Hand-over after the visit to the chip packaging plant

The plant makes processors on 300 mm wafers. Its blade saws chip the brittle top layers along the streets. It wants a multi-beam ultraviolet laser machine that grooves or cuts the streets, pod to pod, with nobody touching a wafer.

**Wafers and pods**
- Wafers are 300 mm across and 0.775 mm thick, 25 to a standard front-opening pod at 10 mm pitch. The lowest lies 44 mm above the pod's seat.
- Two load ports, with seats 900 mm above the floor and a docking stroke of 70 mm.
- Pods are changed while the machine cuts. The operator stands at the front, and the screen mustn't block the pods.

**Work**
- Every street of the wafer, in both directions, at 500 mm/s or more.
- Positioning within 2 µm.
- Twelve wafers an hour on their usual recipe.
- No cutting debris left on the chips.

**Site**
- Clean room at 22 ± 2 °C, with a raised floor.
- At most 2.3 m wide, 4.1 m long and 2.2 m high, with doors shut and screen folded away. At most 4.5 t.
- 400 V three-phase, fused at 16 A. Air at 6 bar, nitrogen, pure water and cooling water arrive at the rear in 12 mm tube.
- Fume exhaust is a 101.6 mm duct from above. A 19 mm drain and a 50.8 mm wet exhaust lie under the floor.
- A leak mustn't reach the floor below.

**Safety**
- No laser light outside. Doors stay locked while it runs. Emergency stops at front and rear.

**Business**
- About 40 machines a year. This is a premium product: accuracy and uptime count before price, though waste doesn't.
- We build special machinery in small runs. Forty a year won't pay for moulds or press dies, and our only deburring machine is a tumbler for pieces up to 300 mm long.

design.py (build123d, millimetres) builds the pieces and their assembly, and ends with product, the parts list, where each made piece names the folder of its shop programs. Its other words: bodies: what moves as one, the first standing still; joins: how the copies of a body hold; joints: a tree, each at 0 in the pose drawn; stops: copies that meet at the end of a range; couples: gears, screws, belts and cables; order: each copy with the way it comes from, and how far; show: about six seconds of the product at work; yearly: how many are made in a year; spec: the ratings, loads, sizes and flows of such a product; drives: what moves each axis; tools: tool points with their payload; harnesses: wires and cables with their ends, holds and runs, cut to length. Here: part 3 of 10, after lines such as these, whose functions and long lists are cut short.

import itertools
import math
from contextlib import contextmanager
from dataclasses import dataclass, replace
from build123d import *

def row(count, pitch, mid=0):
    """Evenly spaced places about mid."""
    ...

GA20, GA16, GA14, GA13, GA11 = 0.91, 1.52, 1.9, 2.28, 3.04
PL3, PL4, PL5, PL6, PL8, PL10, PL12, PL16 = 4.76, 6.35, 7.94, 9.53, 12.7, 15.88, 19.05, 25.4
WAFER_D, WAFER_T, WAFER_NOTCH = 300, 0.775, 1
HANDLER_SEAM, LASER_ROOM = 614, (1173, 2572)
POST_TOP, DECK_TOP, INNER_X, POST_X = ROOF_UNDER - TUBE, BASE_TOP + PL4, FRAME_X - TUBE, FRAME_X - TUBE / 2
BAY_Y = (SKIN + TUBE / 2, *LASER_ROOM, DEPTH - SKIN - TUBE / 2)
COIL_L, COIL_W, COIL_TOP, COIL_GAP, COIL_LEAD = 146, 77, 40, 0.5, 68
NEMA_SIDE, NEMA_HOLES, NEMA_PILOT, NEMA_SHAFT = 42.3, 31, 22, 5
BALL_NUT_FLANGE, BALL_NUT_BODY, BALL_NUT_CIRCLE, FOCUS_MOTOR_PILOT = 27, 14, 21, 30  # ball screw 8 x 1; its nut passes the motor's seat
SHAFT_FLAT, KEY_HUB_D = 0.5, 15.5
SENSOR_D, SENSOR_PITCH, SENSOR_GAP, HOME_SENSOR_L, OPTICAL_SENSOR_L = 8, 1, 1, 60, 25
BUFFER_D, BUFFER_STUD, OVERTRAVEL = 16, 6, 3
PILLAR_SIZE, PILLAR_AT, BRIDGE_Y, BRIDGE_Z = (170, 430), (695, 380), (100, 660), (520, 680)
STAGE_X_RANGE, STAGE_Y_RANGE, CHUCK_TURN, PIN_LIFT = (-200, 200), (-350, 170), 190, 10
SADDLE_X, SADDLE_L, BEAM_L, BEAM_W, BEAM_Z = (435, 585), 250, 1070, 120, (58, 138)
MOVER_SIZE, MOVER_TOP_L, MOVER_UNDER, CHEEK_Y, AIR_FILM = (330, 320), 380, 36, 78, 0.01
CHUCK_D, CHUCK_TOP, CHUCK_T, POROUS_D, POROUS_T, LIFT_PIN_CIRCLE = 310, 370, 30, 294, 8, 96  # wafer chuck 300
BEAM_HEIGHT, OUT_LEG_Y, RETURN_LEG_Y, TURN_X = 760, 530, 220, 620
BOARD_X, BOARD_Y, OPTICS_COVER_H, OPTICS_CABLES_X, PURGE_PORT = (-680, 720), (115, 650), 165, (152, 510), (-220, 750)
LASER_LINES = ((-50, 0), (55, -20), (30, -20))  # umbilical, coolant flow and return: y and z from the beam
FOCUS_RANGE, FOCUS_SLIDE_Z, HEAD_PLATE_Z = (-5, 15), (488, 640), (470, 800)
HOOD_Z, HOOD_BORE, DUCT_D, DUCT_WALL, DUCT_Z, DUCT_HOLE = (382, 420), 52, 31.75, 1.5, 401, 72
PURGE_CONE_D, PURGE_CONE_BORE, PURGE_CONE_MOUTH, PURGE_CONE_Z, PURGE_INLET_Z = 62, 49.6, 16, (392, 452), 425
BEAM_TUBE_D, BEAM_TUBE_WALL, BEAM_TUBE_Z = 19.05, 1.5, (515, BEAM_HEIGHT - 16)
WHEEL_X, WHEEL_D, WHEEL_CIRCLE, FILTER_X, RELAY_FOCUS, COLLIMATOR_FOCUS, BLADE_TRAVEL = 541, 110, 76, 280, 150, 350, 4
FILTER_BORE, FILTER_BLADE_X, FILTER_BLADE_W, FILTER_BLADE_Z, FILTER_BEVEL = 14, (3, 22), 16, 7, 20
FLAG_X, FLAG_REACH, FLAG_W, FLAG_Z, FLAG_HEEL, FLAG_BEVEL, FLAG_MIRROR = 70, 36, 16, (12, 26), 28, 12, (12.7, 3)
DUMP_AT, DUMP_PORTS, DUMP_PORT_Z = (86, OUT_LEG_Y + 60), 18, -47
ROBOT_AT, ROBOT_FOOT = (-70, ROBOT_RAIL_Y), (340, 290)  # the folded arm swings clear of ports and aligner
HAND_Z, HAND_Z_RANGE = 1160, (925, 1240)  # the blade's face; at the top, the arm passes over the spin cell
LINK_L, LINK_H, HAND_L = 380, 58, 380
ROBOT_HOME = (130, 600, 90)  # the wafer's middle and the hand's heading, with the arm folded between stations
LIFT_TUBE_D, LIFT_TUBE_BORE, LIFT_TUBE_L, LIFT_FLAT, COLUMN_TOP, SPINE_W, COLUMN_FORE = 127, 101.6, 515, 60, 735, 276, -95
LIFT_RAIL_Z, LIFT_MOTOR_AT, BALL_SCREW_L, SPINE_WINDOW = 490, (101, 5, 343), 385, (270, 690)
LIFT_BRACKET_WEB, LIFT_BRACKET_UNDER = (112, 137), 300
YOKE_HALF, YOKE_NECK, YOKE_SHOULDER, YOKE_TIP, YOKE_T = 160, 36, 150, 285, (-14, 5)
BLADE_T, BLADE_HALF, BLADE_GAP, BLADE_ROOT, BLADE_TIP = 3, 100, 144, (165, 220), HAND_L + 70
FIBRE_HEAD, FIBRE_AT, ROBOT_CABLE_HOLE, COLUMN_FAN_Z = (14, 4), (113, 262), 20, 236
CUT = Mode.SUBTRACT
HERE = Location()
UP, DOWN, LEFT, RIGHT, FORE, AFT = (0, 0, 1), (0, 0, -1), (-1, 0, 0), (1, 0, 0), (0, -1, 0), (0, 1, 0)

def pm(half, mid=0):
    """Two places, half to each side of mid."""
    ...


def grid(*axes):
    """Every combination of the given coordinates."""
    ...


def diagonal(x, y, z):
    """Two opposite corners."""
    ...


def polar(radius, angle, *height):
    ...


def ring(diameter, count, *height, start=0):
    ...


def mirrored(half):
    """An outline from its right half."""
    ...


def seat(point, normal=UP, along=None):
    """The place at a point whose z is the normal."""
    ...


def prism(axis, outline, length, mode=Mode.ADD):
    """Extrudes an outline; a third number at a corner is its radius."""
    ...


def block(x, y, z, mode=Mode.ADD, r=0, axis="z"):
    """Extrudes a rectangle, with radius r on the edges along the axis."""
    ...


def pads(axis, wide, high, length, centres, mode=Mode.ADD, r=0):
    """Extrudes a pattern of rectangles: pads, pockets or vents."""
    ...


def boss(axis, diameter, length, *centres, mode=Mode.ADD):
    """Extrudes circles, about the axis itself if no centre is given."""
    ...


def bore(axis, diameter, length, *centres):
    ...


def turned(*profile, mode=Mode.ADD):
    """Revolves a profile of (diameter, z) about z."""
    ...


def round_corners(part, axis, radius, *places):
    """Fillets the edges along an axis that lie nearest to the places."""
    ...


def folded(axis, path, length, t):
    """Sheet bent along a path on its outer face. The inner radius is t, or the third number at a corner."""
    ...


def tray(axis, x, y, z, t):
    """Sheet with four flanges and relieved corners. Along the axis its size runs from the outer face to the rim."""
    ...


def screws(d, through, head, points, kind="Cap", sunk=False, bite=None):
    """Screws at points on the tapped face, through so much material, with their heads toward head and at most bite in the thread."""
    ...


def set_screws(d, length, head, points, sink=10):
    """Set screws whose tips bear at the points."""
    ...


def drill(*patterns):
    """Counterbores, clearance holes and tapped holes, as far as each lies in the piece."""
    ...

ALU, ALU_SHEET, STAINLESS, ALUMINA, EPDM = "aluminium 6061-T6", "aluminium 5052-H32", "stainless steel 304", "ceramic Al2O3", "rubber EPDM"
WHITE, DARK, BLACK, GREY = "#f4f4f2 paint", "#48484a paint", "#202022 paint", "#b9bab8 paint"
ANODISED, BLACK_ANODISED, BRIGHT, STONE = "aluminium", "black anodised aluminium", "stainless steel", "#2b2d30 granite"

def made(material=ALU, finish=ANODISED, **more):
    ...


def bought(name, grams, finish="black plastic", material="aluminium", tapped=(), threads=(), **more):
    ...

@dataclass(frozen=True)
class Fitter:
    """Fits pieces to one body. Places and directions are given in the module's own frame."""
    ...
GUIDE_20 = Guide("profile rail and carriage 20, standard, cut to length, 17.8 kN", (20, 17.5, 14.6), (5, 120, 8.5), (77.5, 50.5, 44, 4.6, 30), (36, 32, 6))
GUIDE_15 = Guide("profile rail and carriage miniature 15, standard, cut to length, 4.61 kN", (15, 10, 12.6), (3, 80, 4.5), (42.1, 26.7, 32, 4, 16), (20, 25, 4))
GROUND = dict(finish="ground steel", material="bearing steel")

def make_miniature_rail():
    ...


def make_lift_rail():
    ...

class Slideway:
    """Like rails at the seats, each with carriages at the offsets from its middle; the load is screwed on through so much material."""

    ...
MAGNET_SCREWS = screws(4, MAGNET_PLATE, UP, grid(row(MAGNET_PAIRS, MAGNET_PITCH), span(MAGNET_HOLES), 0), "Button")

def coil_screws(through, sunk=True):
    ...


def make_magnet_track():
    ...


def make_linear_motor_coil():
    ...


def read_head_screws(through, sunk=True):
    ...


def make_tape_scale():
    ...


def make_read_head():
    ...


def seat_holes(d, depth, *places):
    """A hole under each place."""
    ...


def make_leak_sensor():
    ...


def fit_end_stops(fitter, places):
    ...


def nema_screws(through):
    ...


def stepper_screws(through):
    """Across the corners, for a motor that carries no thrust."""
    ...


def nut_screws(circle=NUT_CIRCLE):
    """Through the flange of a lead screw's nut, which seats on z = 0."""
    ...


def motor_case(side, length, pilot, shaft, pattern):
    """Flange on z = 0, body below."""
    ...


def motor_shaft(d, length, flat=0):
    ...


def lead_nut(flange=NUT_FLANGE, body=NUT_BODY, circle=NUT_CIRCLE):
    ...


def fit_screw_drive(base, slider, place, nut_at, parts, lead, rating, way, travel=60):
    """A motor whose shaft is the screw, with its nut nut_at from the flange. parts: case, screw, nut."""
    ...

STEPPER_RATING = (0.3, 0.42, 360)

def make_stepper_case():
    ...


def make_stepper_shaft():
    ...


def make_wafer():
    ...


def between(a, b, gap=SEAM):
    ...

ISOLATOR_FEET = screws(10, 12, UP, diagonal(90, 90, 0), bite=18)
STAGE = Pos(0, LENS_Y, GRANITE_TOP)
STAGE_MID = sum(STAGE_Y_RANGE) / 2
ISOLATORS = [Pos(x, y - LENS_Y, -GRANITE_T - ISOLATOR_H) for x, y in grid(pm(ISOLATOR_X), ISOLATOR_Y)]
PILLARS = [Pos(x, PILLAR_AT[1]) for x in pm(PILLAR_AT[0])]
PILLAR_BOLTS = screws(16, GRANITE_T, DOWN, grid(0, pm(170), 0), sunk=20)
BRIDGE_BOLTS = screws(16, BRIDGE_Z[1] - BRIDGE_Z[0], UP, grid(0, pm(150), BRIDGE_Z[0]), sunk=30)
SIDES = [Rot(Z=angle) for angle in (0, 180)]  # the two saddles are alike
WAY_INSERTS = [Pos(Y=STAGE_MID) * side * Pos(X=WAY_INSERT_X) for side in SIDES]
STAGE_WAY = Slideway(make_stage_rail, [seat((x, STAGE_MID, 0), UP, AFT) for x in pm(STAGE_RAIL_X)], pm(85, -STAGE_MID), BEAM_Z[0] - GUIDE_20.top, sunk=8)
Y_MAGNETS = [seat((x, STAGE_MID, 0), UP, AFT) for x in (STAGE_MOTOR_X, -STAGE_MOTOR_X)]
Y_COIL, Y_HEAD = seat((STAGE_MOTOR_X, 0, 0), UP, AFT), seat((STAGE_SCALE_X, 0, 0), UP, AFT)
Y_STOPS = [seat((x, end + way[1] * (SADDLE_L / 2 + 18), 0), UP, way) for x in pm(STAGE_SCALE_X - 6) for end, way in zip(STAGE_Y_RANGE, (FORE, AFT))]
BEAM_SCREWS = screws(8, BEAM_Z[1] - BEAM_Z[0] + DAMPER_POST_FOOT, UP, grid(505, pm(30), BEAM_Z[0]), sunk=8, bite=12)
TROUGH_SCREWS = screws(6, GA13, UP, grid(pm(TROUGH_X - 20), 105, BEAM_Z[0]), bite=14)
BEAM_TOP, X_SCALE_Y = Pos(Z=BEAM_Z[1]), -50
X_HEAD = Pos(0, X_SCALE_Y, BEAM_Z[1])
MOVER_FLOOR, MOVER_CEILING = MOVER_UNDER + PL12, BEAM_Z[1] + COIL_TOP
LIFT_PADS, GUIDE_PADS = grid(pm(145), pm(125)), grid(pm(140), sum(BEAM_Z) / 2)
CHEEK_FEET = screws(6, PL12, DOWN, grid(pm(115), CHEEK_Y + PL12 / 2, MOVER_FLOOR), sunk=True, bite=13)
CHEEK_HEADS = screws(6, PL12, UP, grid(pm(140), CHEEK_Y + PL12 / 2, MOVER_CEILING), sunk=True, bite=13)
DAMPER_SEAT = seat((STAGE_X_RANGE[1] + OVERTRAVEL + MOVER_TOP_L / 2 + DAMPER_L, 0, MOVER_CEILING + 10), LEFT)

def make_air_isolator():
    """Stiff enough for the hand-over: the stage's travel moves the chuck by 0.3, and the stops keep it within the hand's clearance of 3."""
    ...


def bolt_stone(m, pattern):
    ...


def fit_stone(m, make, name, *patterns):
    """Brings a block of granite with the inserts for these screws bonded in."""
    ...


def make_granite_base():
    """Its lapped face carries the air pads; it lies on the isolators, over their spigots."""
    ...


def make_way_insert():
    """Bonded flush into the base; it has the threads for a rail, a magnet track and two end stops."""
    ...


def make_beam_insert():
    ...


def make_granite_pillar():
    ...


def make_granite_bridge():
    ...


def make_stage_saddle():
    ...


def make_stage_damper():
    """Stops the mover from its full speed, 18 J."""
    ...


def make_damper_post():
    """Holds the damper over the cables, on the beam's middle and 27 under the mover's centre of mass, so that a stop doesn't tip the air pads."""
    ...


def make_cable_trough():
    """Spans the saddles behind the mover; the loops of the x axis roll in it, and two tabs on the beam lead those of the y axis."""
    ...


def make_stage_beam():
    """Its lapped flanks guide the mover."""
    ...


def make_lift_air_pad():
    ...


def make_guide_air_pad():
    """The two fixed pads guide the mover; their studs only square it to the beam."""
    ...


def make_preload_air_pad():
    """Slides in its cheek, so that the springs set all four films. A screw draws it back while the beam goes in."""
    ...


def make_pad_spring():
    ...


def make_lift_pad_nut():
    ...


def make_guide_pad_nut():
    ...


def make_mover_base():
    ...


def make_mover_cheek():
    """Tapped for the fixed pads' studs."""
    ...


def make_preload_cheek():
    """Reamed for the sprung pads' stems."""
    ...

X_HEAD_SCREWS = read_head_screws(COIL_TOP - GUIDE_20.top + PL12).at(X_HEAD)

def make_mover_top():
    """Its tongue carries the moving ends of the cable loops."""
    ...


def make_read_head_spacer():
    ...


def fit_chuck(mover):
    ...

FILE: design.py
def fit_stage():
    m = Fitter(STAGE)
    beam = m.joint("stage y", "slide", AFT, STAGE_Y_RANGE, (0, 0, GUIDE_20.top))
    mover = beam.joint("stage x", "slide", RIGHT, STAGE_X_RANGE, (0, 0, sum(BEAM_Z) / 2))
    isolators = [m.at(place).put(make_air_isolator, UP, ISOLATOR_FEET) for place in ISOLATORS]
    with m.group("cutting unit", UP, 1500):
        base = m.put(make_granite_base, rests=isolators)
        ways = [m.put(make_way_insert, at=place, glue=base) for place in WAY_INSERTS]
        STAGE_WAY.fit(m, beam)
        motors = []
        for side, place, way in zip(SIDES, Y_MAGNETS, ways):
            track = m.at(place).put(make_magnet_track, UP, MAGNET_SCREWS)
            m.put(make_tape_scale, at=Pos(Y=STAGE_MID) * side * Y_HEAD, glue=way)
            saddle = beam.at(side)
            with m.group(f"saddle {len(motors) + 1}"):
                saddle.put(make_stage_saddle)
                motors.append([track, saddle.at(Y_COIL).put(make_linear_motor_coil, DOWN, coil_screws(BEAM_Z[0] - COIL_TOP))])
                saddle.at(Y_HEAD).put(make_read_head, DOWN, read_head_screws(BEAM_Z[0] - GUIDE_20.top))
        beam.drive(motors[0], 2 * 210, 2 * 450, 300)  # the force of both saddles' motors, of which one is named
        beam.screw(STAGE_WAY.load)
        fit_end_stops(m, Y_STOPS)
        with m.group("mover"):
            mover.put(make_mover_base)
            for point in LIFT_PADS:
                mover.put(make_lift_air_pad, DOWN, at=Pos(*point), travel=70)
                mover.put(make_lift_pad_nut, at=Pos(*point, MOVER_FLOOR))
            fixed, sprung = (mover.at(side) for side in SIDES)
            fixed.put(make_mover_cheek, UP, CHEEK_FEET)
            sprung.put(make_preload_cheek, UP, CHEEK_FEET)
            for x, z in GUIDE_PADS:
                flank = seat((x, BEAM_W / 2, z), AFT)
                fixed.put(make_guide_air_pad, FORE, at=flank, travel=30)
                fixed.put(make_guide_pad_nut, AFT, at=seat((x, CHEEK_Y + PL12, z), AFT))
                for make in (make_pad_spring, make_preload_air_pad):
                    sprung.put(make, FORE, at=flank, travel=30)
        bar = beam.put(make_stage_beam, travel=130)
        beam.put(make_beam_insert, at=BEAM_TOP, glue=bar)
        beam.put(make_cable_trough, UP, TROUGH_SCREWS)
        for side in SIDES:
            beam.at(side).put(make_damper_post, UP, BEAM_SCREWS)
            beam.at(side * DAMPER_SEAT).put(make_stage_damper)
        track = beam.at(BEAM_TOP).put(make_magnet_track, UP, MAGNET_SCREWS)
        beam.put(make_tape_scale, at=X_HEAD, glue=bar)
        with m.group("rotary table"):
            mover.put(make_mover_top)
            mover.drive([track, mover.at(BEAM_TOP).put(make_linear_motor_coil, DOWN, coil_screws(PL12))], 210, 450, 1000)
            mover.put(make_read_head_spacer, DOWN)
            mover.put(make_read_head, DOWN, X_HEAD_SCREWS, at=X_HEAD)
            pins, tips = fit_chuck(mover)
        mover.screw(CHEEK_HEADS.at(*SIDES))
        for place, side in zip(PILLARS, ("left", "right")):
            fit_stone(m.at(place), make_granite_pillar, f"{side} pillar", PILLAR_BOLTS, BRIDGE_BOLTS)
            bolt_stone(m.at(place), PILLAR_BOLTS)
        fit_stone(m, make_granite_bridge, "bridge", HEAD_PLATE_SCREWS, BREADBOARD_SCREWS, DUCT_HANGER_SCREWS)
        bolt_stone(m, BRIDGE_BOLTS.at(*PILLARS))
        pins.put(make_wafer, at=Pos(Z=CHUCK_TOP), rests=tips)  # with the pins down, the chuck's vacuum holds it
        fit_optics(m)
        fit_head(m)
    m.put(make_fume_duct, AFT, DUCT_SCREW, travel=720)


# ======== Cutting head ========

HEAD_FACE = BRIDGE_Y[0] - PL10
FOCUS_BACK = HEAD_FACE - GUIDE_15.top
HEAD_PLATE_SCREWS = screws(8, PL10, FORE, grid(pm(160), BRIDGE_Y[0], pm(50, sum(BRIDGE_Z) / 2)))
FOCUS_WAY = Slideway(make_miniature_rail, [seat((x, HEAD_FACE, 575), FORE, UP) for x in pm(40)], [-5], 12)
FOCUS_MOTOR = seat((45, 36, 700), DOWN)
FOCUS_NUT = FOCUS_MOTOR.position.Z - FOCUS_SLIDE_Z[1]
FOCUS_MOTOR_SCREWS = screws(4, PL10, AFT, grid(pm(15, 45), HEAD_FACE, 700 - PL5 / 2), sunk=True, bite=9)
OBJECTIVE_SCREWS = screws(4, 12, UP, ring(52, 3, FOCUS_SLIDE_Z[0], start=30))
MICROSCOPE_SCREWS = screws(5, PL10, AFT, grid(-110, HEAD_FACE, (540, 600)), sunk=True)
HEIGHT_SENSOR_SCREWS = screws(4, PL10, AFT, grid(105, HEAD_FACE, (482, 508)), sunk=True, bite=9)
FOLD_SCREWS = screws(5, PL10, AFT, grid(pm(12), HEAD_FACE, BEAM_HEIGHT + 28), sunk=True)
HOOD_POST_SCREWS = screws(4, PL10, AFT, grid(pm(18), HEAD_FACE, 477), sunk=True, bite=9)
HOOD_SCREWS = screws(4, HOOD_Z[1] - HOOD_Z[0], DOWN, grid(pm(23), HEAD_FACE - PL8 / 2, HOOD_Z[1]), sunk=8)
DUCT_HANGER_SCREWS = screws(6, 10, DOWN, grid(pm(34), 620, BRIDGE_Z[0]))
FOLD_MIRROR = seat((0, 0, BEAM_HEIGHT), (0, 1, -1))
FOCUS_DRIVE = "servo motor 42 flange 60 W 24 V with brake and ground ball screw 8 x 1 as its shaft, 90 long"


@made(finish=BLACK_ANODISED)
def make_head_plate():
    with BuildPart() as p:
        block(360, (HEAD_FACE, BRIDGE_Y[0]), HEAD_PLATE_Z, r=10, axis="y")
        bore("y", 20, (HEAD_FACE, BRIDGE_Y[0]), (0, BEAM_HEIGHT))
        drill(HEAD_PLATE_SCREWS, FOCUS_WAY.fixing, FOCUS_MOTOR_SCREWS, MICROSCOPE_SCREWS, HEIGHT_SENSOR_SCREWS, FOLD_SCREWS, HOOD_POST_SCREWS)
    return wired(make_head_plate, p.part)


@made()
def make_focus_slide():
    with BuildPart() as p:
        (bottom, top), face = FOCUS_SLIDE_Z, FOCUS_BACK - 12
        prism("x", [(-36, bottom), (FOCUS_BACK, bottom), (FOCUS_BACK, top), (20, top), (20, top - 12), (face, top - 12, 8), (face, bottom + 12, 8),
                    (-36, bottom + 12)], 122)
        bore("z", 30, (bottom, bottom + 12))
        nut_seat(FOCUS_MOTOR * Pos(Z=FOCUS_NUT), BALL_NUT_BODY + 0.2, BALL_NUT_CIRCLE)
        drill(FOCUS_WAY.load, OBJECTIVE_SCREWS)
    return p.part


@made()
def make_focus_motor_plate():
    with BuildPart() as p:
        x, y, z = FOCUS_MOTOR.position
        block(pm(23, x), (y - 23, HEAD_FACE), (z - PL5, z))
        nema_seat(FOCUS_MOTOR, PL5, FOCUS_MOTOR_PILOT)
        drill(FOCUS_MOTOR_SCREWS)
    return p.part


@bought(FOCUS_DRIVE, 480, tapped=[nema_screws(0)])
def make_focus_motor():
    return motor_case(NEMA_SIDE, 85, FOCUS_MOTOR_PILOT, 8, nema_screws(0))


@bought(FOCUS_DRIVE, 45, **GROUND)
def make_focus_ball_screw():
    return motor_shaft(8, 90)


@bought(FOCUS_DRIVE, 24, **GROUND)
def make_focus_nut():
    return lead_nut(BALL_NUT_FLANGE, BALL_NUT_BODY, BALL_NUT_CIRCLE)


@bought("focusing objective 355 nm, f 50, fused silica, with protective window and entry collar", 440, BLACK_ANODISED, tapped=[OBJECTIVE_SCREWS])
def make_objective():
    with BuildPart() as p:
        top = FOCUS_SLIDE_Z[0]
        turned((0, top - 4), (21, top - 4), (21, top + 50), (26, top + 50), (26, top), (64, top), (64, top - 12), (48, top - 12), (48, top - 56), (36, top - 68), (26, top - 68),
               (26, top - 66), (0, top - 66))
        drill(OBJECTIVE_SCREWS)
    return p.part


@bought("alignment microscope with camera, coaxial light and motorised focus of 3 mm, power over Ethernet 48 V 12 W", 1050, BLACK_ANODISED, tapped=[MICROSCOPE_SCREWS])
def make_microscope():
    with BuildPart() as p:
        block(pm(22, -110), (-22, HEAD_FACE), (525, 615), r=4)
        boss("z", 34, (420, 690), (-110, 0))
        boss("z", 60, (420, 438), (-110, 0))  # ring light
        block(pm(22, -110), 44, (690, 745), r=4)
        block(pm(14, -110), (-48, 0), (455, 505), r=4)  # focus motor
        drill(MICROSCOPE_SCREWS)
    return p.part


@bought("laser height sensor, 50 stand-off, 24 V 3 W", 260, "#30507a paint", tapped=[HEIGHT_SENSOR_SCREWS])
def make_height_sensor():
    with BuildPart() as p:
        prism("x", [(-15, 422), (40, 422), (HEAD_FACE, 455), (HEAD_FACE, 518), (-15, 518)], pm(14, 105))
        drill(HEIGHT_SENSOR_SCREWS)
    return wired(make_height_sensor, p.part)


@made(finish=BLACK_ANODISED)
def make_fold_block():
    """Encloses the beam and turns it down; the mirror lies on its slanted face."""
    with BuildPart() as p:
        z = BEAM_HEIGHT
        prism("x", [(-22, z - 22), (HEAD_FACE, z - 22), (HEAD_FACE, z + 36), (36, z + 36)], 42)
        bore("y", 14, (-10, HEAD_FACE), (0, z))
        bore("z", 12, (z - 22, z + 10))
        bore("z", BEAM_TUBE_D + 0.15, (z - 22, BEAM_TUBE_Z[1]))
        drill(FOLD_SCREWS)
    return p.part


@made(finish=BLACK_ANODISED)
def make_beam_tube():
    """Reaches from the fold block into the objective's collar, over all of the focus' travel."""
    with BuildPart() as p:
        boss("z", BEAM_TUBE_D, BEAM_TUBE_Z)
        bore("z", BEAM_TUBE_D - 2 * BEAM_TUBE_WALL, BEAM_TUBE_Z)
    return p.part


@made(finish=BLACK_ANODISED)
def make_hood_post():
    with BuildPart() as p:
        block(60, (HEAD_FACE - PL8, HEAD_FACE), (HOOD_Z[1], 484))
        drill(HOOD_POST_SCREWS, HOOD_SCREWS)
    return p.part


@made(finish=BLACK_ANODISED)
def make_debris_hood():
    """Air enters round the beam at its floor and leaves by the duct behind."""
    with BuildPart() as p:
        boss("z", 110, HOOD_Z)
        block(60, (0, 110), HOOD_Z, r=4)
        round_corners(p, "z", 10, *grid(pm(30), 46))
        turned((0, HOOD_Z[0]), (24, HOOD_Z[0]), (24, HOOD_Z[0] + 3), (HOOD_BORE, HOOD_Z[0] + 3), (HOOD_BORE, HOOD_Z[1]), (0, HOOD_Z[1]), mode=CUT)
        bore("y", 28, (0, 110), (0, DUCT_Z))
        bore("y", DUCT_D + 0.15, (90, 110), (0, DUCT_Z))
        drill(HOOD_SCREWS)
    return p.part


@made(finish=BLACK_ANODISED)
def make_purge_cone():
    """Closes the hood round the objective. Nitrogen passes the window and leaves with the beam, under the suction."""
    (tip, top), ledge, spigot = PURGE_CONE_Z, HOOD_Z[1], HOOD_BORE - 0.1
    with BuildPart() as p:
        turned((PURGE_CONE_MOUTH, tip), (PURGE_CONE_MOUTH + 4, tip), (spigot, ledge - 5), (spigot, ledge), (PURGE_CONE_D, ledge), (PURGE_CONE_D, top),
               (PURGE_CONE_BORE, top), (PURGE_CONE_BORE, ledge + 2), (spigot - 4, ledge - 4))
        bore("x", 5, (0, PURGE_CONE_D), (0, PURGE_INLET_Z))
    return p.part


@made(STAINLESS, BRIGHT)
def make_fume_duct():
    with BuildPart() as p:
        boss("y", DUCT_D, (90, 850), (0, DUCT_Z))
        bore("y", DUCT_D - 2 * DUCT_WALL, (90, 850), (0, DUCT_Z))
    return p.part


DUCT_SCREW = set_screws(5, 8, DOWN, [(0, 620, DUCT_Z - DUCT_D / 2)])


@made()
def make_duct_hanger():
    with BuildPart() as p:
        prism("y", mirrored([(44, BRIDGE_Z[0]), (44, BRIDGE_Z[0] - 10), (23, BRIDGE_Z[0] - 10, 4), (23, DUCT_Z - 25, 8)]), pm(PL10 / 2, 620))
        bore("y", 32, pm(PL10 / 2, 620), (0, DUCT_Z))
        drill(DUCT_HANGER_SCREWS, DUCT_SCREW)
    return p.part


def fit_head(m):
    focus = m.joint("focus", "slide", UP, FOCUS_RANGE, (0, FOCUS_BACK, 570))
    with m.group("cutting head", FORE):
        m.put(make_head_plate)
        FOCUS_WAY.fit(m, focus)
        m.put(make_hood_post, FORE, HOOD_POST_SCREWS)
        focus.put(make_focus_slide, FORE, FOCUS_WAY.load)
        focus.put(make_objective, DOWN, OBJECTIVE_SCREWS)
        m.put(make_focus_motor_plate, FORE, FOCUS_MOTOR_SCREWS)
        fit_screw_drive(m, focus, FOCUS_MOTOR, FOCUS_NUT, (make_focus_motor, make_focus_ball_screw, make_focus_nut), 1, (400, 700, 10, True), DOWN, 110)
        m.screw(nema_screws(PL5).at(FOCUS_MOTOR))
        focus.screw_each(nut_screws(BALL_NUT_CIRCLE).at(FOCUS_MOTOR * Pos(Z=FOCUS_NUT)))
        with m.group("fold block", travel=320):
            fold = m.put(make_fold_block)
            m.put(make_beam_tube, DOWN, glue=fold)
        m.screw(FOLD_SCREWS)
        m.at(FOLD_MIRROR).put(make_beam_mirror, DOWN, glue=fold)
        with m.group("debris hood", DOWN):
            hood = m.put(make_debris_hood)
            m.put(make_purge_cone, at=Rot(Z=45), glue=hood)
        m.screw(HOOD_SCREWS)
        m.put(make_microscope, FORE, MICROSCOPE_SCREWS)
        m.put(make_height_sensor, FORE, HEIGHT_SENSOR_SCREWS)
    m.screw(HEAD_PLATE_SCREWS)
    m.put(make_duct_hanger, DOWN, DUCT_HANGER_SCREWS)


# ======== Beam train: laser, shutter, attenuator, expander, splitter, relay with spatial filter ========
# A mount is drawn about the point where the beam meets it, with the beam along x.

BOARD_TOP = BRIDGE_Z[1] + PL8
FOOT = BOARD_TOP - BEAM_HEIGHT
BREADBOARD_SCREWS = screws(6, PL8, UP, [*grid((-640, 690), 140, BRIDGE_Z[1]), (30, 630, BRIDGE_Z[1])], sunk=True, bite=14)

OPTICS_COVER_SCREWS = [screws(4, GA16, way, [(x, 300, BOARD_TOP - 5)], "Button", bite=9) for x, way in zip(BOARD_X, (LEFT, RIGHT))]
MOUNT_SCREW = screws(6, 10, UP, [(-24, 0, FOOT)])
LASER_SCREWS = screws(8, 15, UP, grid((-560, -40), pm(98), FOOT), bite=11)
IN_LINE_SCREWS = screws(5, 10, UP, grid(0, pm(30), FOOT))
STAND_SCREWS = screws(5, PL8, DOWN, grid(PL5 / 2, pm(18), FOOT), sunk=True)
BLADE_MOTOR_SCREWS = screws(3, 10, UP, grid(38, pm(9), 0), sunk=True, bite=3.6)
BLADE_SCREWS = screws(2, GA20, UP, [(17, 0, FILTER_BLADE_Z)], bite=3.2)
SOLENOID_SCREWS = screws(3, PL5, RIGHT, grid(0, pm(11), 0), bite=4.5)
HUB_SCREW = set_screws(4, 5, RIGHT, [(NEMA_SHAFT / 2 - SHAFT_FLAT, 0, 14)])
FLAG_SCREW = HUB_SCREW.at(Pos(Z=4) * Rot(Z=180))


def on_beam(x, y, turn=0):
    return Pos(x, y, BEAM_HEIGHT) * Rot(Z=turn)


LASER, ATTENUATOR, EXPANDER = (on_beam(x, OUT_LEG_Y) for x in (0, 200, 380))
POWER_METER = on_beam(TURN_X + 70, OUT_LEG_Y)  # reads what leaks through the first mirror
MIRRORS = [on_beam(TURN_X, OUT_LEG_Y, 225), on_beam(TURN_X, RETURN_LEG_Y, 135), on_beam(0, RETURN_LEG_Y, -45)]
# The relay images the splitter, 137 before its first lens, into the objective, 420 behind its second
RELAY_LENSES = [on_beam(FILTER_X + RELAY_FOCUS, RETURN_LEG_Y), on_beam(0, RETURN_LEG_Y + FILTER_X - COLLIMATOR_FOCUS, 90)]
BEAM_SHUTTER, WHEEL, FILTER = on_beam(FLAG_X, OUT_LEG_Y - FLAG_REACH), on_beam(WHEEL_X, RETURN_LEG_Y + WHEEL_CIRCLE / 2), on_beam(FILTER_X - PL5 / 2, RETURN_LEG_Y)
ACROSS = seat((0, 0, 0), RIGHT)  # z along the beam
BLADE_SEATS = [seat((x, 0, 0), way, outward) for x, way, pair in ((0, LEFT, (FORE, AFT)), (PL5, RIGHT, (DOWN, UP))) for outward in pair]  # square to the street
FLAG_MIRROR_SEAT = seat((FLAG_HEEL + FLAG_BEVEL / 2, 0, FLAG_Z[0] + FLAG_BEVEL / 2), (1, 0, -1), AFT)
BEAM_DUMP, LASER_LEAK_SENSOR = on_beam(*DUMP_AT, 90), Pos(-640, OUT_LEG_Y + 10, BOARD_TOP)


@made(finish=BLACK_ANODISED)
def make_breadboard():
    with BuildPart() as p:
        block(BOARD_X, BOARD_Y, (BRIDGE_Z[1], BOARD_TOP), r=5)
        drill(BREADBOARD_SCREWS, *OPTICS_COVER_SCREWS, LASER_SCREWS.at(LASER), MOUNT_SCREW.at(*MIRRORS, *RELAY_LENSES))
        drill(IN_LINE_SCREWS.at(ATTENUATOR, EXPANDER, POWER_METER, BEAM_DUMP), STAND_SCREWS.at(BEAM_SHUTTER, WHEEL, FILTER))
    return p.part


@made(ALU_SHEET)
def make_optics_cover():
    with BuildPart() as p:
        tray("z", between(*BOARD_X, -2 * GA16), between(*BOARD_Y, -2 * GA16), (BRIDGE_Z[1] + OPTICS_COVER_H, BRIDGE_Z[1] + 1), GA16)
        bore("y", 20, pm(5, BOARD_Y[0]), (0, BEAM_HEIGHT))
        bore("y", 5.5, pm(5, BOARD_Y[1]), PURGE_PORT)
        for (y, z), half in zip(LASER_LINES, (10, 7, 7)):
            block(pm(5, BOARD_X[0]), pm(half, OUT_LEG_Y + y), (BRIDGE_Z[1] - 20, BEAM_HEIGHT + z + half), CUT, r=half - 1, axis="x")
        for x, y in zip(OPTICS_CABLES_X, BOARD_Y):
            block(pm(11, x), pm(5, y), (BRIDGE_Z[1] - 20, BOARD_TOP + 20), CUT, r=10, axis="y")
        block(pm(DUMP_PORTS / 2 + 7, DUMP_AT[0]), pm(5, BOARD_Y[1]), (BRIDGE_Z[1] - 20, BEAM_HEIGHT + DUMP_PORT_Z + 7), CUT, r=6, axis="y")
        drill(*OPTICS_COVER_SCREWS)
    return p.part


@bought("diode-pumped Q-switched laser head 355 nm, 12 W at 40 kHz, water-cooled, 400 W", 24000, "#c9ccd0 paint")
def make_laser_head():
    with BuildPart() as p:
        block((-600, 0), 170, (FOOT, FOOT + 135), r=8, axis="x")
        pads("z", 50, 220, (FOOT, FOOT + 15), grid((-560, -40), 0), r=6)
        boss("x", 40, (0, 12))
        bore("x", 10, (4, 12))
        boss("x", 30, (-625, -600), (-50, 0))
        boss("x", 12, (-620, -600), (30, -20), (55, -20))  # coolant
        drill(LASER_SCREWS)
    return p.part


@made(finish=BLACK_ANODISED)
def make_optic_mount():
    with BuildPart() as p:
        prism("y", [(0, 22), (-12, 22), (-12, FOOT + 10, 5), (-34, FOOT + 10), (-34, FOOT), (0, FOOT)], 40)
        bore("x", 25.5, (-6, 0))
        bore("x", 22, (-12, 0))
        drill(MOUNT_SCREW)
    return p.part


@bought("kinematic mirror mount for a bonded optic 25.4, two lockable adjusters, 4 degrees each way, on pedestal", 190, BLACK_ANODISED)
def make_mirror_mount():
    """The first two steer the beam through the filter, the third into the objective."""
    with BuildPart() as p:
        block((-34, 0), 40, (FOOT, FOOT + 10), r=4)
        block((-18, -4), 25, (FOOT + 10, -26))
        block((-18, -10), 50, (-26, 25), r=3, axis="x")
        block((-8, 0), 46, 46, r=3, axis="x")
        boss("x", 6, (-28, -8), *ring(51, 2, start=45))  # adjusters
        boss("x", 11, (-36, -28), *ring(51, 2, start=45))
        bore("x", 36, (-18, -10))
        bore("x", 22, (-8, 0))
        bore("x", 25.5, (-6, 0))
        drill(MOUNT_SCREW)
    return p.part


@bought("laser mirror 25.4 x 6, 355 nm, 45 degrees", 7, "chrome", "glass")
def make_beam_mirror():
    with BuildPart() as p:
        boss("z", 25.4, (-6, 0))
    return p.part


@bought("relay lens 25.4, f 150, fused silica, 355 nm", 6, "clear", "glass")
def make_relay_lens():
    with BuildPart() as p:
        with BuildSketch(Plane.XZ):
            with BuildLine():
                Polyline((0, -1), (0, -6), (12.7, -6), (12.7, -2.1))
                TangentArc((0, -1), (12.7, -2.1), tangent=(1, 0))
            make_face()
        revolve(axis=Axis.Z)
    return p.part


@bought("relay lens 25.4, f 350, fused silica, 355 nm", 6, "clear", "glass")
def make_collimating_lens():
    return make_relay_lens()


@bought("diffractive beam splitter 25.4 x 3, fused silica, 355 nm", 3, "clear", "glass")
def make_beam_splitter():
    with BuildPart() as p:
        boss("z", 25.4, (0, 3))
    return p.part


def in_line_foot():
    block(30, 76, (FOOT, FOOT + 10), r=4)
    block(30, 36, (FOOT + 10, -10))
    drill(IN_LINE_SCREWS)


@bought("motorised attenuator 355 nm with wave plate, polariser and cooled dump, 24 V 5 W", 650, "#8c1d1d paint")
def make_attenuator():
    with BuildPart() as p:
        in_line_foot()
        block(90, 46, 56, r=4)
        bore("x", 12, 90)
    return wired(make_attenuator, p.part)


@bought("beam expander 355 nm, 2 to 8 times", 520, BLACK_ANODISED)
def make_beam_expander():
    with BuildPart() as p:
        in_line_foot()
        boss("x", 36, (-75, 30))
        boss("x", 46, (30, 75))
        bore("x", 12, 150)
    return p.part


@bought("thermopile power sensor 30 W", 300, BLACK_ANODISED)
def make_power_meter():
    with BuildPart() as p:
        in_line_foot()
        boss("x", 46, 34)
        bore("x", 18, (-17, -10))
    return p.part


def stand(half, top):
    """An upright plate on the breadboard, screwed from below."""
    prism("x", mirrored([(half, FOOT), (half, top, 6)]), (0, PL5))
    drill(STAND_SCREWS)


@made(finish=BLACK_ANODISED)
def make_shutter_stand():
    with BuildPart() as p:
        stand(25, 22)
        bore("x", 8, (0, PL5))
        drill(SOLENOID_SCREWS)
    return p.part


SOLENOID = "rotary solenoid 35, 45 degrees, spring return, with a switch at each end of its turn, 24 V 8 W"


@bought(SOLENOID, 130, "zinc steel", "steel", [SOLENOID_SCREWS.within(ACROSS)])
def make_shutter_solenoid():
    with BuildPart() as p:
        boss("z", 35, (-34, 0))
        bore("z", NEMA_SHAFT + 0.1, (-30.1, 0))
        drill(SOLENOID_SCREWS.within(ACROSS))
    return p.part


@bought(SOLENOID, 8, **GROUND)
def make_solenoid_shaft():
    with BuildPart() as p:
        add(make_stepper_shaft(), rotation=(0, 0, 180))
    return p.part


@made(finish=BLACK_ANODISED)
def make_shutter_flag():
    """Its bevelled end carries the mirror that turns the beam into the dump; its weight helps the spring to shut it."""
    (front, back), hub, tip = FLAG_Z, FLAG_W / 2, FLAG_HEEL + FLAG_BEVEL
    with BuildPart() as p:
        prism("y", [(-hub, front), (hub, front), (hub, back - 4, 4), (FLAG_HEEL - 3, back - 4, 4), (FLAG_HEEL - 3, front), (FLAG_HEEL, front),
                    (tip, front + FLAG_BEVEL), (tip, back), (-hub, back)], FLAG_W)
        bore("z", NEMA_SHAFT, FLAG_Z)
        drill(FLAG_SCREW)
    return p.part


@bought("laser mirror 12.7 x 3, fused silica, 355 nm, 45 degrees, 99.7 %", 1, "chrome", "glass")
def make_shutter_mirror():
    with BuildPart() as p:
        boss("z", FLAG_MIRROR[0], (0, FLAG_MIRROR[1]))
    return p.part


@bought("water-cooled beam dump for pulsed 355 nm, aperture 18, with thermal switch 50 C", 330, BLACK_ANODISED)
def make_beam_dump():
    """Takes the whole beam for as long as the shutter is shut; the laser's coolant passes it first, and warms by 0.04 K."""
    with BuildPart() as p:
        in_line_foot()
        boss("x", 40, (-38, 20))
        with BuildSketch(Plane.XY):  # a cone throws the light onto the cooled wall behind the lip
            Polygon((-38, 0), (-38, 9), (-34, 9), (-34, 14), (10, 14), (10, 11), (-24, 0), align=None)
        revolve(axis=Axis.X, mode=CUT)
    return wired(make_beam_dump, p.part)


@made(finish=BLACK_ANODISED)
def make_wheel_stand():
    with BuildPart() as p:
        stand(25, 24)
        nema_seat(ACROSS, PL5, pattern=stepper_screws)
    return p.part


@made(finish=BLACK_ANODISED)
def make_splitter_wheel():
    with BuildPart() as p:
        turned((NEMA_SHAFT, 10), (16, 10), (16, 18), (WHEEL_D, 18), (WHEEL_D, 24), (NEMA_SHAFT, 24))
        bore("z", 25.5, (21, 24), *ring(WHEEL_CIRCLE, 4))
        bore("z", 22, (18, 24), *ring(WHEEL_CIRCLE, 4))
        drill(HUB_SCREW)
    return p.part


@made(finish=BLACK_ANODISED)
def make_filter_stand():
    with BuildPart() as p:
        stand(54, 54)
        bore("x", FILTER_BORE, (0, PL5))
        drill(BLADE_MOTOR_SCREWS.at(*BLADE_SEATS))
    return p.part


BLADE_MOTOR = "miniature linear motor slide with encoder, 5 stroke, 3 N, 24 V"


@bought(BLADE_MOTOR, 22, ANODISED)
def make_blade_motor():
    with BuildPart() as p:
        block((23, 53), 26, (0, 10), r=2)
        block((23, 48), 7.1, (2.95, 7.05), CUT)
        drill(BLADE_MOTOR_SCREWS)
    return p.part


@bought(BLADE_MOTOR, 7, tapped=[BLADE_SCREWS], **GROUND)
def make_blade_motor_slider():
    with BuildPart() as p:
        block((11, 48), 7, (3, 7))
        drill(BLADE_SCREWS)
    return p.part


@made("stainless steel 420", BRIGHT)
def make_filter_blade():
    """Wider than the stand's bore, it masks all beams beyond its edge. It is hardened, so that its edge grinds without a burr."""
    with BuildPart() as p:
        (edge, back), under, top = FILTER_BLADE_X, FILTER_BLADE_Z, FILTER_BLADE_Z + GA20
        prism("y", [(edge, under), (back, under), (back, top), (edge + GA20 / math.tan(math.radians(FILTER_BEVEL)), top)], FILTER_BLADE_W)
        drill(BLADE_SCREWS)
    return p.part


def fit_optics(m):
    with m.group("beam train"):
        board = m.put(make_breadboard)
        m.put(make_leak_sensor, at=LASER_LEAK_SENSOR, glue=board)
        base = m.at(BEAM_SHUTTER)
        base.put(make_shutter_stand, UP, STAND_SCREWS)
        flag = base.at(ACROSS).joint("beam shutter", "hinge", UP, (0, 45))
        base.motor(flag, ACROSS, make_shutter_solenoid, make_solenoid_shaft, LEFT, (0.03, 0.06, 1500))
        base.screw(SOLENOID_SCREWS)
        arm = flag.put(make_shutter_flag, UP, FLAG_SCREW)
        flag.at(FLAG_MIRROR_SEAT).put(make_shutter_mirror, travel=10, glue=arm)
        base = m.at(WHEEL)
        base.put(make_wheel_stand, UP, STAND_SCREWS)
        wheel = base.at(ACROSS).joint("splitter wheel", "hinge", UP)
        base.motor(wheel, ACROSS, make_stepper_case, make_stepper_shaft, LEFT, STEPPER_RATING)
        base.screw(stepper_screws(PL5).at(ACROSS))
        disc = wheel.put(make_splitter_wheel, UP, HUB_SCREW)
        for point in ring(WHEEL_CIRCLE, 4, 21)[1:]:  # the fourth window stays open, for a single beam
            wheel.put(make_beam_splitter, at=Pos(*point), glue=disc)
        m.at(FILTER).put(make_filter_stand, UP, STAND_SCREWS)
        for k, place in enumerate(BLADE_SEATS, 1):
            base = m.at(FILTER * place)
            blade = base.joint(f"filter blade {k}", "slide", LEFT, (0, BLADE_TRAVEL), (35, 0, 5))
            base.motor(blade, HERE, make_blade_motor, make_blade_motor_slider, UP, (3, 6, 50))
            base.screw(BLADE_MOTOR_SCREWS)
            blade.put(make_filter_blade, UP, BLADE_SCREWS)
        for places, holder, optic in ((MIRRORS, make_mirror_mount, make_beam_mirror), (RELAY_LENSES[:1], make_optic_mount, make_relay_lens),
                                      (RELAY_LENSES[1:], make_optic_mount, make_collimating_lens)):
            for place in places:
                mount = m.at(place).put(holder, UP, MOUNT_SCREW)
                m.at(place).put(optic, RIGHT, at=ACROSS, travel=15, glue=mount)
        for place, make in ((ATTENUATOR, make_attenuator), (EXPANDER, make_beam_expander), (POWER_METER, make_power_meter), (BEAM_DUMP, make_beam_dump)):
            m.at(place).put(make, UP, IN_LINE_SCREWS)
        m.at(LASER).put(make_laser_head, UP, LASER_SCREWS)
    m.screw(BREADBOARD_SCREWS)


# ======== Wafer robot: a lifting column, two links and a hand ========

@dataclass(frozen=True)
class JointDrive:
    """A hollow servo with strain wave reducer and crossed roller bearing. Its output face is z = 0; it hangs by its flange."""
    name: str
    body: tuple  # diameter, length under the flange
    flange: tuple  # diameter, screw circle, thread
    output: tuple  # diameter, screw circle, hole
    rating: tuple
    drop = 13  # from the output face to the flange's seat

    def fixing(self):
        return screws(self.flange[2], 10, UP, ring(self.flange[1], 4, -self.drop, start=45), sunk=True, bite=2.4 * self.flange[2])

    def load(self, through, sunk=False):
        return screws(5, through, UP, ring(self.output[1], 4, 0, start=45), sunk=sunk)

    def case(self):
        with BuildPart() as p:
            boss("z", self.flange[0], (-self.drop, -3))
            boss("z", self.body[0], (-self.drop - self.body[1], -self.drop))
            bore("z", self.output[0] + 0.1, (-30.1, 0))
            bore("z", self.output[2], (-self.drop - self.body[1], 0))
            drill(self.fixing())
        return p.part

    def rotor(self):
        with BuildPart() as p:
            turned((self.output[2], -30), (self.output[0], -30), (self.output[0], 0), (self.output[2], 0))
            drill(self.load(0))
        return p.part


SHOULDER = JointDrive("hollow servo actuator, strain wave size 17, 100 to 1, 24 N m, 230 V 120 W", (100, 65), (127, 114, 5), (80, 62, 18), (24, 57, 180))
ELBOW = JointDrive("hollow servo actuator, strain wave size 14, 100 to 1, 6.8 N m, 230 V 50 W", (72, 34), (96, 84, 4), (56, 42, 13), (6.8, 28, 360))


def link_angles(x, y, heading):
    """Directions of upper arm, forearm and hand, from +x, that put the wafer's middle at x, y, with the elbow out to the right."""
    wrist = Vector(x, y) - Vector(polar(HAND_L, heading)) - Vector(ROBOT_AT)
    toward, spread = math.degrees(math.atan2(wrist.Y, wrist.X)), math.degrees(math.acos(wrist.length / (2 * LINK_L)))
    return toward - spread, toward + spread, heading


def joint_angles(directions):
    """Values of the three joints at which the links point in these directions."""
    upper, fore, hand = (angle - drawn for angle, drawn in zip(directions, DRAWN_ANGLES))
    return {"shoulder": round(upper, 2), "elbow": round(fore - upper, 2), "wrist": round(hand - fore, 2)}


ROBOT = Pos(*ROBOT_AT)  # the column's axis, on the floor
ROBOT_FOOT_TOP = DECK_TOP + PL12
ROBOT_FOOT_SCREWS = screws(6, PL12, UP, [*grid(pm(155), 110, DECK_TOP), (0, -112, DECK_TOP)], bite=11)
ROBOT_JACK_SCREWS = set_screws(8, 16, UP, [*grid(pm(155), 128, DECK_TOP), (0, -130, DECK_TOP)])  # they level the arm, against the screws beside them

# Each link is drawn along x from its root, with its underside on z = 0; the hand along y, with the blade's face on z = 0
STOREY, DRAWN_ANGLES = LINK_H + JointDrive.drop, link_angles(*ROBOT_HOME)
UPPER_ARM = Pos(Z=HAND_Z + YOKE_T[0] - 2 * STOREY) * Rot(Z=DRAWN_ANGLES[0])
LINK_TIP = Pos(LINK_L, 0, STOREY)
FOREARM = UPPER_ARM * LINK_TIP * Rot(Z=DRAWN_ANGLES[1] - DRAWN_ANGLES[0])
HAND = FOREARM * LINK_TIP * Rot(Z=-DRAWN_ANGLES[1]) * Pos(Z=-YOKE_T[0])
SHOULDER_SEAT = Pos(Z=UPPER_ARM.position.Z)
TUBE_Z = (UPPER_ARM.position.Z - JointDrive.drop - LIFT_TUBE_L, UPPER_ARM.position.Z - JointDrive.drop)
SLIDE_Z = (TUBE_Z[0], TUBE_Z[0] + 160)
SPINE_Y = (LIFT_FLAT + PL10 + GUIDE_20.top, LIFT_FLAT + PL10 + GUIDE_20.top + PL12)
LIFT_WAY = Slideway(make_lift_rail, [seat((x, SPINE_Y[0], LIFT_RAIL_Z), FORE, UP) for x in pm(85)], [sum(SLIDE_Z) / 2 - LIFT_RAIL_Z], PL10, sunk=True)
SPINE_SCREWS = screws(10, PL12, DOWN, grid(row(3, 105), sum(SPINE_Y) / 2, ROBOT_FOOT_TOP), sunk=True, bite=22)
TUBE_SCREWS = screws(6, PL10, AFT, grid(pm(10), LIFT_FLAT, pm(55, sum(SLIDE_Z) / 2)), sunk=True, bite=11)
LIFT_MOTOR = Pos(*LIFT_MOTOR_AT)
LIFT_NUT = SLIDE_Z[1] - LIFT_MOTOR.position.Z
LIFT_MOTOR_FACE = screws(5, PL12, UP, ring(70, 4, 0, start=45), sunk=True, bite=7)
LIFT_BRACKET_Z = (LIFT_BRACKET_UNDER, LIFT_MOTOR_AT[2] + PL12)
LIFT_MOTOR_SCREWS = screws(8, PL12, AFT, grid(sum(LIFT_BRACKET_WEB) / 2, SPINE_Y[0], between(*LIFT_BRACKET_Z, 22)), sunk=True, bite=20)
BALL_NUT_SCREWS = screws(4, 10, DOWN, ring(32, 2, 0, start=90), bite=10)
NUT_ARM_SCREWS = screws(6, PL8, UP, grid((78, 96), LIFT_FLAT + PL10 / 2, SLIDE_Z[1]), sunk=True, bite=10)
COLUMN_LID_SCREWS = screws(5, PL6, UP, grid(pm(110), sum(SPINE_Y) / 2, COLUMN_TOP), sunk=True, bite=12)
ROBOT_COVER_SCREWS = [screws(4, GA16, (side, 0, 0), grid(side * SPINE_W / 2, sum(SPINE_Y) / 2, (300, 690)), "Button", bite=9) for side in (-1, 1)]
DOORWAY_Y = (BAY_Y[0] + HANDLER_SEAM) / 2 - ROBOT_AT[1]
LINK_LID_SCREWS = screws(3, GA16, UP, [(70, 44, LINK_H), (LINK_L - 75, -44, LINK_H)], "Button", bite=6.5)
HAND_SCREWS = ELBOW.load(YOKE_T[1] - YOKE_T[0], True).at(Pos(Z=YOKE_T[0]))
BLADE_CLAMP_SCREWS = screws(4, BLADE_T + PL3, UP, grid(pm(22), pm(14, sum(BLADE_ROOT) / 2), -BLADE_T), "Button", bite=8.5)
AMPLIFIER_SCREWS = screws(3, 10, RIGHT, grid(YOKE_NECK, (42, 88), -6), sunk=True, bite=5.5)
VALVE_BLOCK_SCREWS = screws(4, 34, UP, grid(pm(27), -27, YOKE_T[1]), sunk=True)
LIFT_RANGE = [z - HAND_Z for z in HAND_Z_RANGE]
LIFT_BUFFERS = LIFT_WAY.buffer_seats(LIFT_RANGE, -1)
LIFT_HOME = seat((-48, LIFT_FLAT + PL10 + SENSOR_GAP, SLIDE_Z[0] + LIFT_RANGE[0] + SENSOR_D / 2), FORE)
COLUMN_FAN = seat((0, COLUMN_FORE, COLUMN_FAN_Z), AFT)
COLUMN_FAN_SCREWS = screws(4, GA16, DOWN, diagonal(25, 25, 0), "Button", bite=9)
BLADE_PORT, TINE_X, BLADE_SEAL = (0, sum(BLADE_ROOT) / 2), (BLADE_HALF + BLADE_GAP / 2) / 2, (6, 1.5, 1.15)  # O-ring: bore, cord, depth of its seat
FIBRE_HEADS = [seat((side * FIBRE_AT[0], FIBRE_AT[1], (WAFER_T - FIBRE_HEAD[1]) / 2), UP, (-side, 0, 0)) for side in (-1, 1)]
MAPPING_SENSOR = seat((0, -42, sum(YOKE_T) / 2), FORE)  # the wrist turns it toward the pod, and the lift scans the slots


@made()
def make_robot_foot():
    with BuildPart() as p:
        block(*ROBOT_FOOT, (DECK_TOP, ROBOT_FOOT_TOP), r=10)
        drill(ROBOT_FOOT_SCREWS, ROBOT_JACK_SCREWS, SPINE_SCREWS)
    return p.part


@made()
def make_robot_spine():
    with BuildPart() as p:
        block(SPINE_W, SPINE_Y, (ROBOT_FOOT_TOP, COLUMN_TOP))
        block(70, SPINE_Y, SPINE_WINDOW, CUT, r=15, axis="y")  # cables, and a key to the tube's screws
        seat_holes(BUFFER_STUD, PL12, *LIFT_BUFFERS)
        seat_holes(SENSOR_D, HOME_SENSOR_L, LIFT_HOME)
        drill(SPINE_SCREWS, LIFT_WAY.fixing, LIFT_MOTOR_SCREWS, COLUMN_LID_SCREWS, *ROBOT_COVER_SCREWS)
    return wired(make_robot_spine, p.part)


@made()
def make_robot_lift_slide():
    with BuildPart() as p:
        block(218, (LIFT_FLAT, LIFT_FLAT + PL10), SLIDE_Z)
        bore("y", ROBOT_CABLE_HOLE, (LIFT_FLAT, LIFT_FLAT + PL10), (0, sum(SLIDE_Z) / 2))
        drill(LIFT_WAY.load, TUBE_SCREWS, NUT_ARM_SCREWS)
    return p.part


@made()
def make_robot_lift_tube():
    with BuildPart() as p:
        boss("z", LIFT_TUBE_D, TUBE_Z)
        bore("z", LIFT_TUBE_BORE, TUBE_Z)
        block(LIFT_TUBE_D, (LIFT_FLAT, LIFT_TUBE_D), (SLIDE_Z[0], SLIDE_Z[1] + 2), CUT)
        bore("y", ROBOT_CABLE_HOLE, (0, LIFT_FLAT), (0, sum(SLIDE_Z) / 2))
        drill(TUBE_SCREWS, SHOULDER.fixing().at(SHOULDER_SEAT))
    return p.part


@made()
def make_robot_nut_arm():
    with BuildPart() as p:
        x, y, _ = LIFT_MOTOR.position
        z = (SLIDE_Z[1], SLIDE_Z[1] + PL8)
        block((69, x + 23), (y - 23, LIFT_FLAT + PL10), z, r=4)
        bore("z", 14, z, (x, y))
        drill(NUT_ARM_SCREWS, BALL_NUT_SCREWS.at(LIFT_MOTOR * Pos(Z=LIFT_NUT)))
    return p.part


@made()
def make_robot_motor_plate():
    """Carries the screw's thrust, 2700 N at the peak, by a wall behind the motor and a deep web beside the slide to two screws, one above the other."""
    (x, y, z), (inner, outer) = LIFT_MOTOR_AT, LIFT_BRACKET_WEB
    with BuildPart() as p:
        prism("z", [(x - 33, y - 33), (outer, y - 33), (outer, SPINE_Y[0]), (inner, SPINE_Y[0]), (inner, LIFT_FLAT - 5, 8), (x - 33, LIFT_FLAT - 5)], LIFT_BRACKET_Z)
        block(pm(40, x), pm(33, y), (LIFT_BRACKET_UNDER, z), CUT)
        bore("z", 50.2, (z, z + PL12), (x, y))
        drill(LIFT_MOTOR_SCREWS, LIFT_MOTOR_FACE.at(LIFT_MOTOR))
    return p.part


LIFT_DRIVE = f"AC servo motor 60 flange, 0.2 kW 230 V, brake, with ball screw 12 x 4 as its shaft, {BALL_SCREW_L} long"


@bought(LIFT_DRIVE, 1300, tapped=[LIFT_MOTOR_FACE])
def make_robot_lift_motor():
    return motor_case(60, 118, 50, 12, LIFT_MOTOR_FACE)


@bought(LIFT_DRIVE, 320, **GROUND)
def make_robot_ball_screw():
    return motor_shaft(12, BALL_SCREW_L)


@bought(LIFT_DRIVE, 137, **GROUND)
def make_robot_ball_nut():
    with BuildPart() as p:
        turned((12.1, 0), (40, 0), (40, -10), (24, -10), (24, -40), (12.1, -40))
        drill(BALL_NUT_SCREWS)
    return p.part


@made()
def make_robot_column_lid():
    with BuildPart() as p:
        block(SPINE_W, (COLUMN_FORE, SPINE_Y[1]), (COLUMN_TOP, COLUMN_TOP + PL6), r=4)
        bore("z", LIFT_TUBE_D + 3, (COLUMN_TOP, COLUMN_TOP + PL6))
        drill(COLUMN_LID_SCREWS)
    return p.part


@made(ALU_SHEET, WHITE)
def make_robot_column_cover():
    with BuildPart() as p:
        folded("z", mirrored([(SPINE_W / 2 + GA16, SPINE_Y[1]), (SPINE_W / 2 + GA16, COLUMN_FORE - GA16)]), (ROBOT_FOOT_TOP + 1, COLUMN_TOP + PL6), GA16)
        pads("y", 40, 5, pm(5, COLUMN_FORE), grid(0, row(6, 8, COLUMN_FAN_Z)), CUT, r=2)  # the fan's outlet
        drill(*ROBOT_COVER_SCREWS, COLUMN_FAN_SCREWS.at(COLUMN_FAN))
    return p.part


@bought("axial fan 60 x 25 with threaded inserts, 24 V 2 W", 65, material="PBT", tapped=[COLUMN_FAN_SCREWS])
def make_column_fan():
    """Draws wear particles down the column, and blows them out over the slots of the deck."""
    with BuildPart() as p:
        block(60, 60, (0, 25), r=4)
        turned((26, 0), (57, 0), (57, 25), (26, 25), mode=CUT)
        block(58, 3, (0, 3))
        block(3, 58, (0, 3))
        with Locations(Pos(Z=14)), PolarLocations(19, 7):
            Box(16, 1, 16, rotation=(40, 0, 0))
        drill(COLUMN_FAN_SCREWS)
    return p.part


@bought(SHOULDER.name, 2000, BLACK_ANODISED)
def make_shoulder_drive():
    return SHOULDER.case()


@bought(SHOULDER.name, 600, tapped=[SHOULDER.load(0)], **GROUND)
def make_shoulder_output():
    return SHOULDER.rotor()


@bought(ELBOW.name, 900, BLACK_ANODISED)
def make_link_drive():
    return ELBOW.case()


@bought(ELBOW.name, 300, tapped=[ELBOW.load(0)], **GROUND)
def make_link_output():
    return ELBOW.rotor()


def link(root):
    """Hollow, screwed to the drive at its root; the next drive hangs in its tip."""
    with BuildPart() as p:
        with BuildSketch(), Locations((LINK_L / 2, 0)):
            SlotCenterToCenter(LINK_L, 100)
        extrude(amount=LINK_H)
        block((-40, LINK_L - 56), 78, (10, LINK_H), CUT, r=36)
        block((50, LINK_L - 70), 70, (4, 10), CUT, r=30)
        bore("z", ELBOW.body[0] + 0.2, (4, LINK_H), (LINK_L, 0))
        block((LINK_L - 100, LINK_L), 28, (4, LINK_H), CUT)  # cables
        bore("z", root.output[2], (0, 10))
        drill(root.load(10), ELBOW.fixing().at(LINK_TIP), LINK_LID_SCREWS)
    return p.part


@made()
def make_upper_arm():
    return link(SHOULDER)


@made()
def make_forearm():
    return link(ELBOW)


@made(ALU_SHEET)
def make_link_lid():
    with BuildPart() as p:
        prism("z", [(-50, -50, 49), (LINK_L - 51, -50), (LINK_L - 51, 50), (-50, 50, 49)], (LINK_H, LINK_H + GA16))
        drill(LINK_LID_SCREWS)
    return p.part
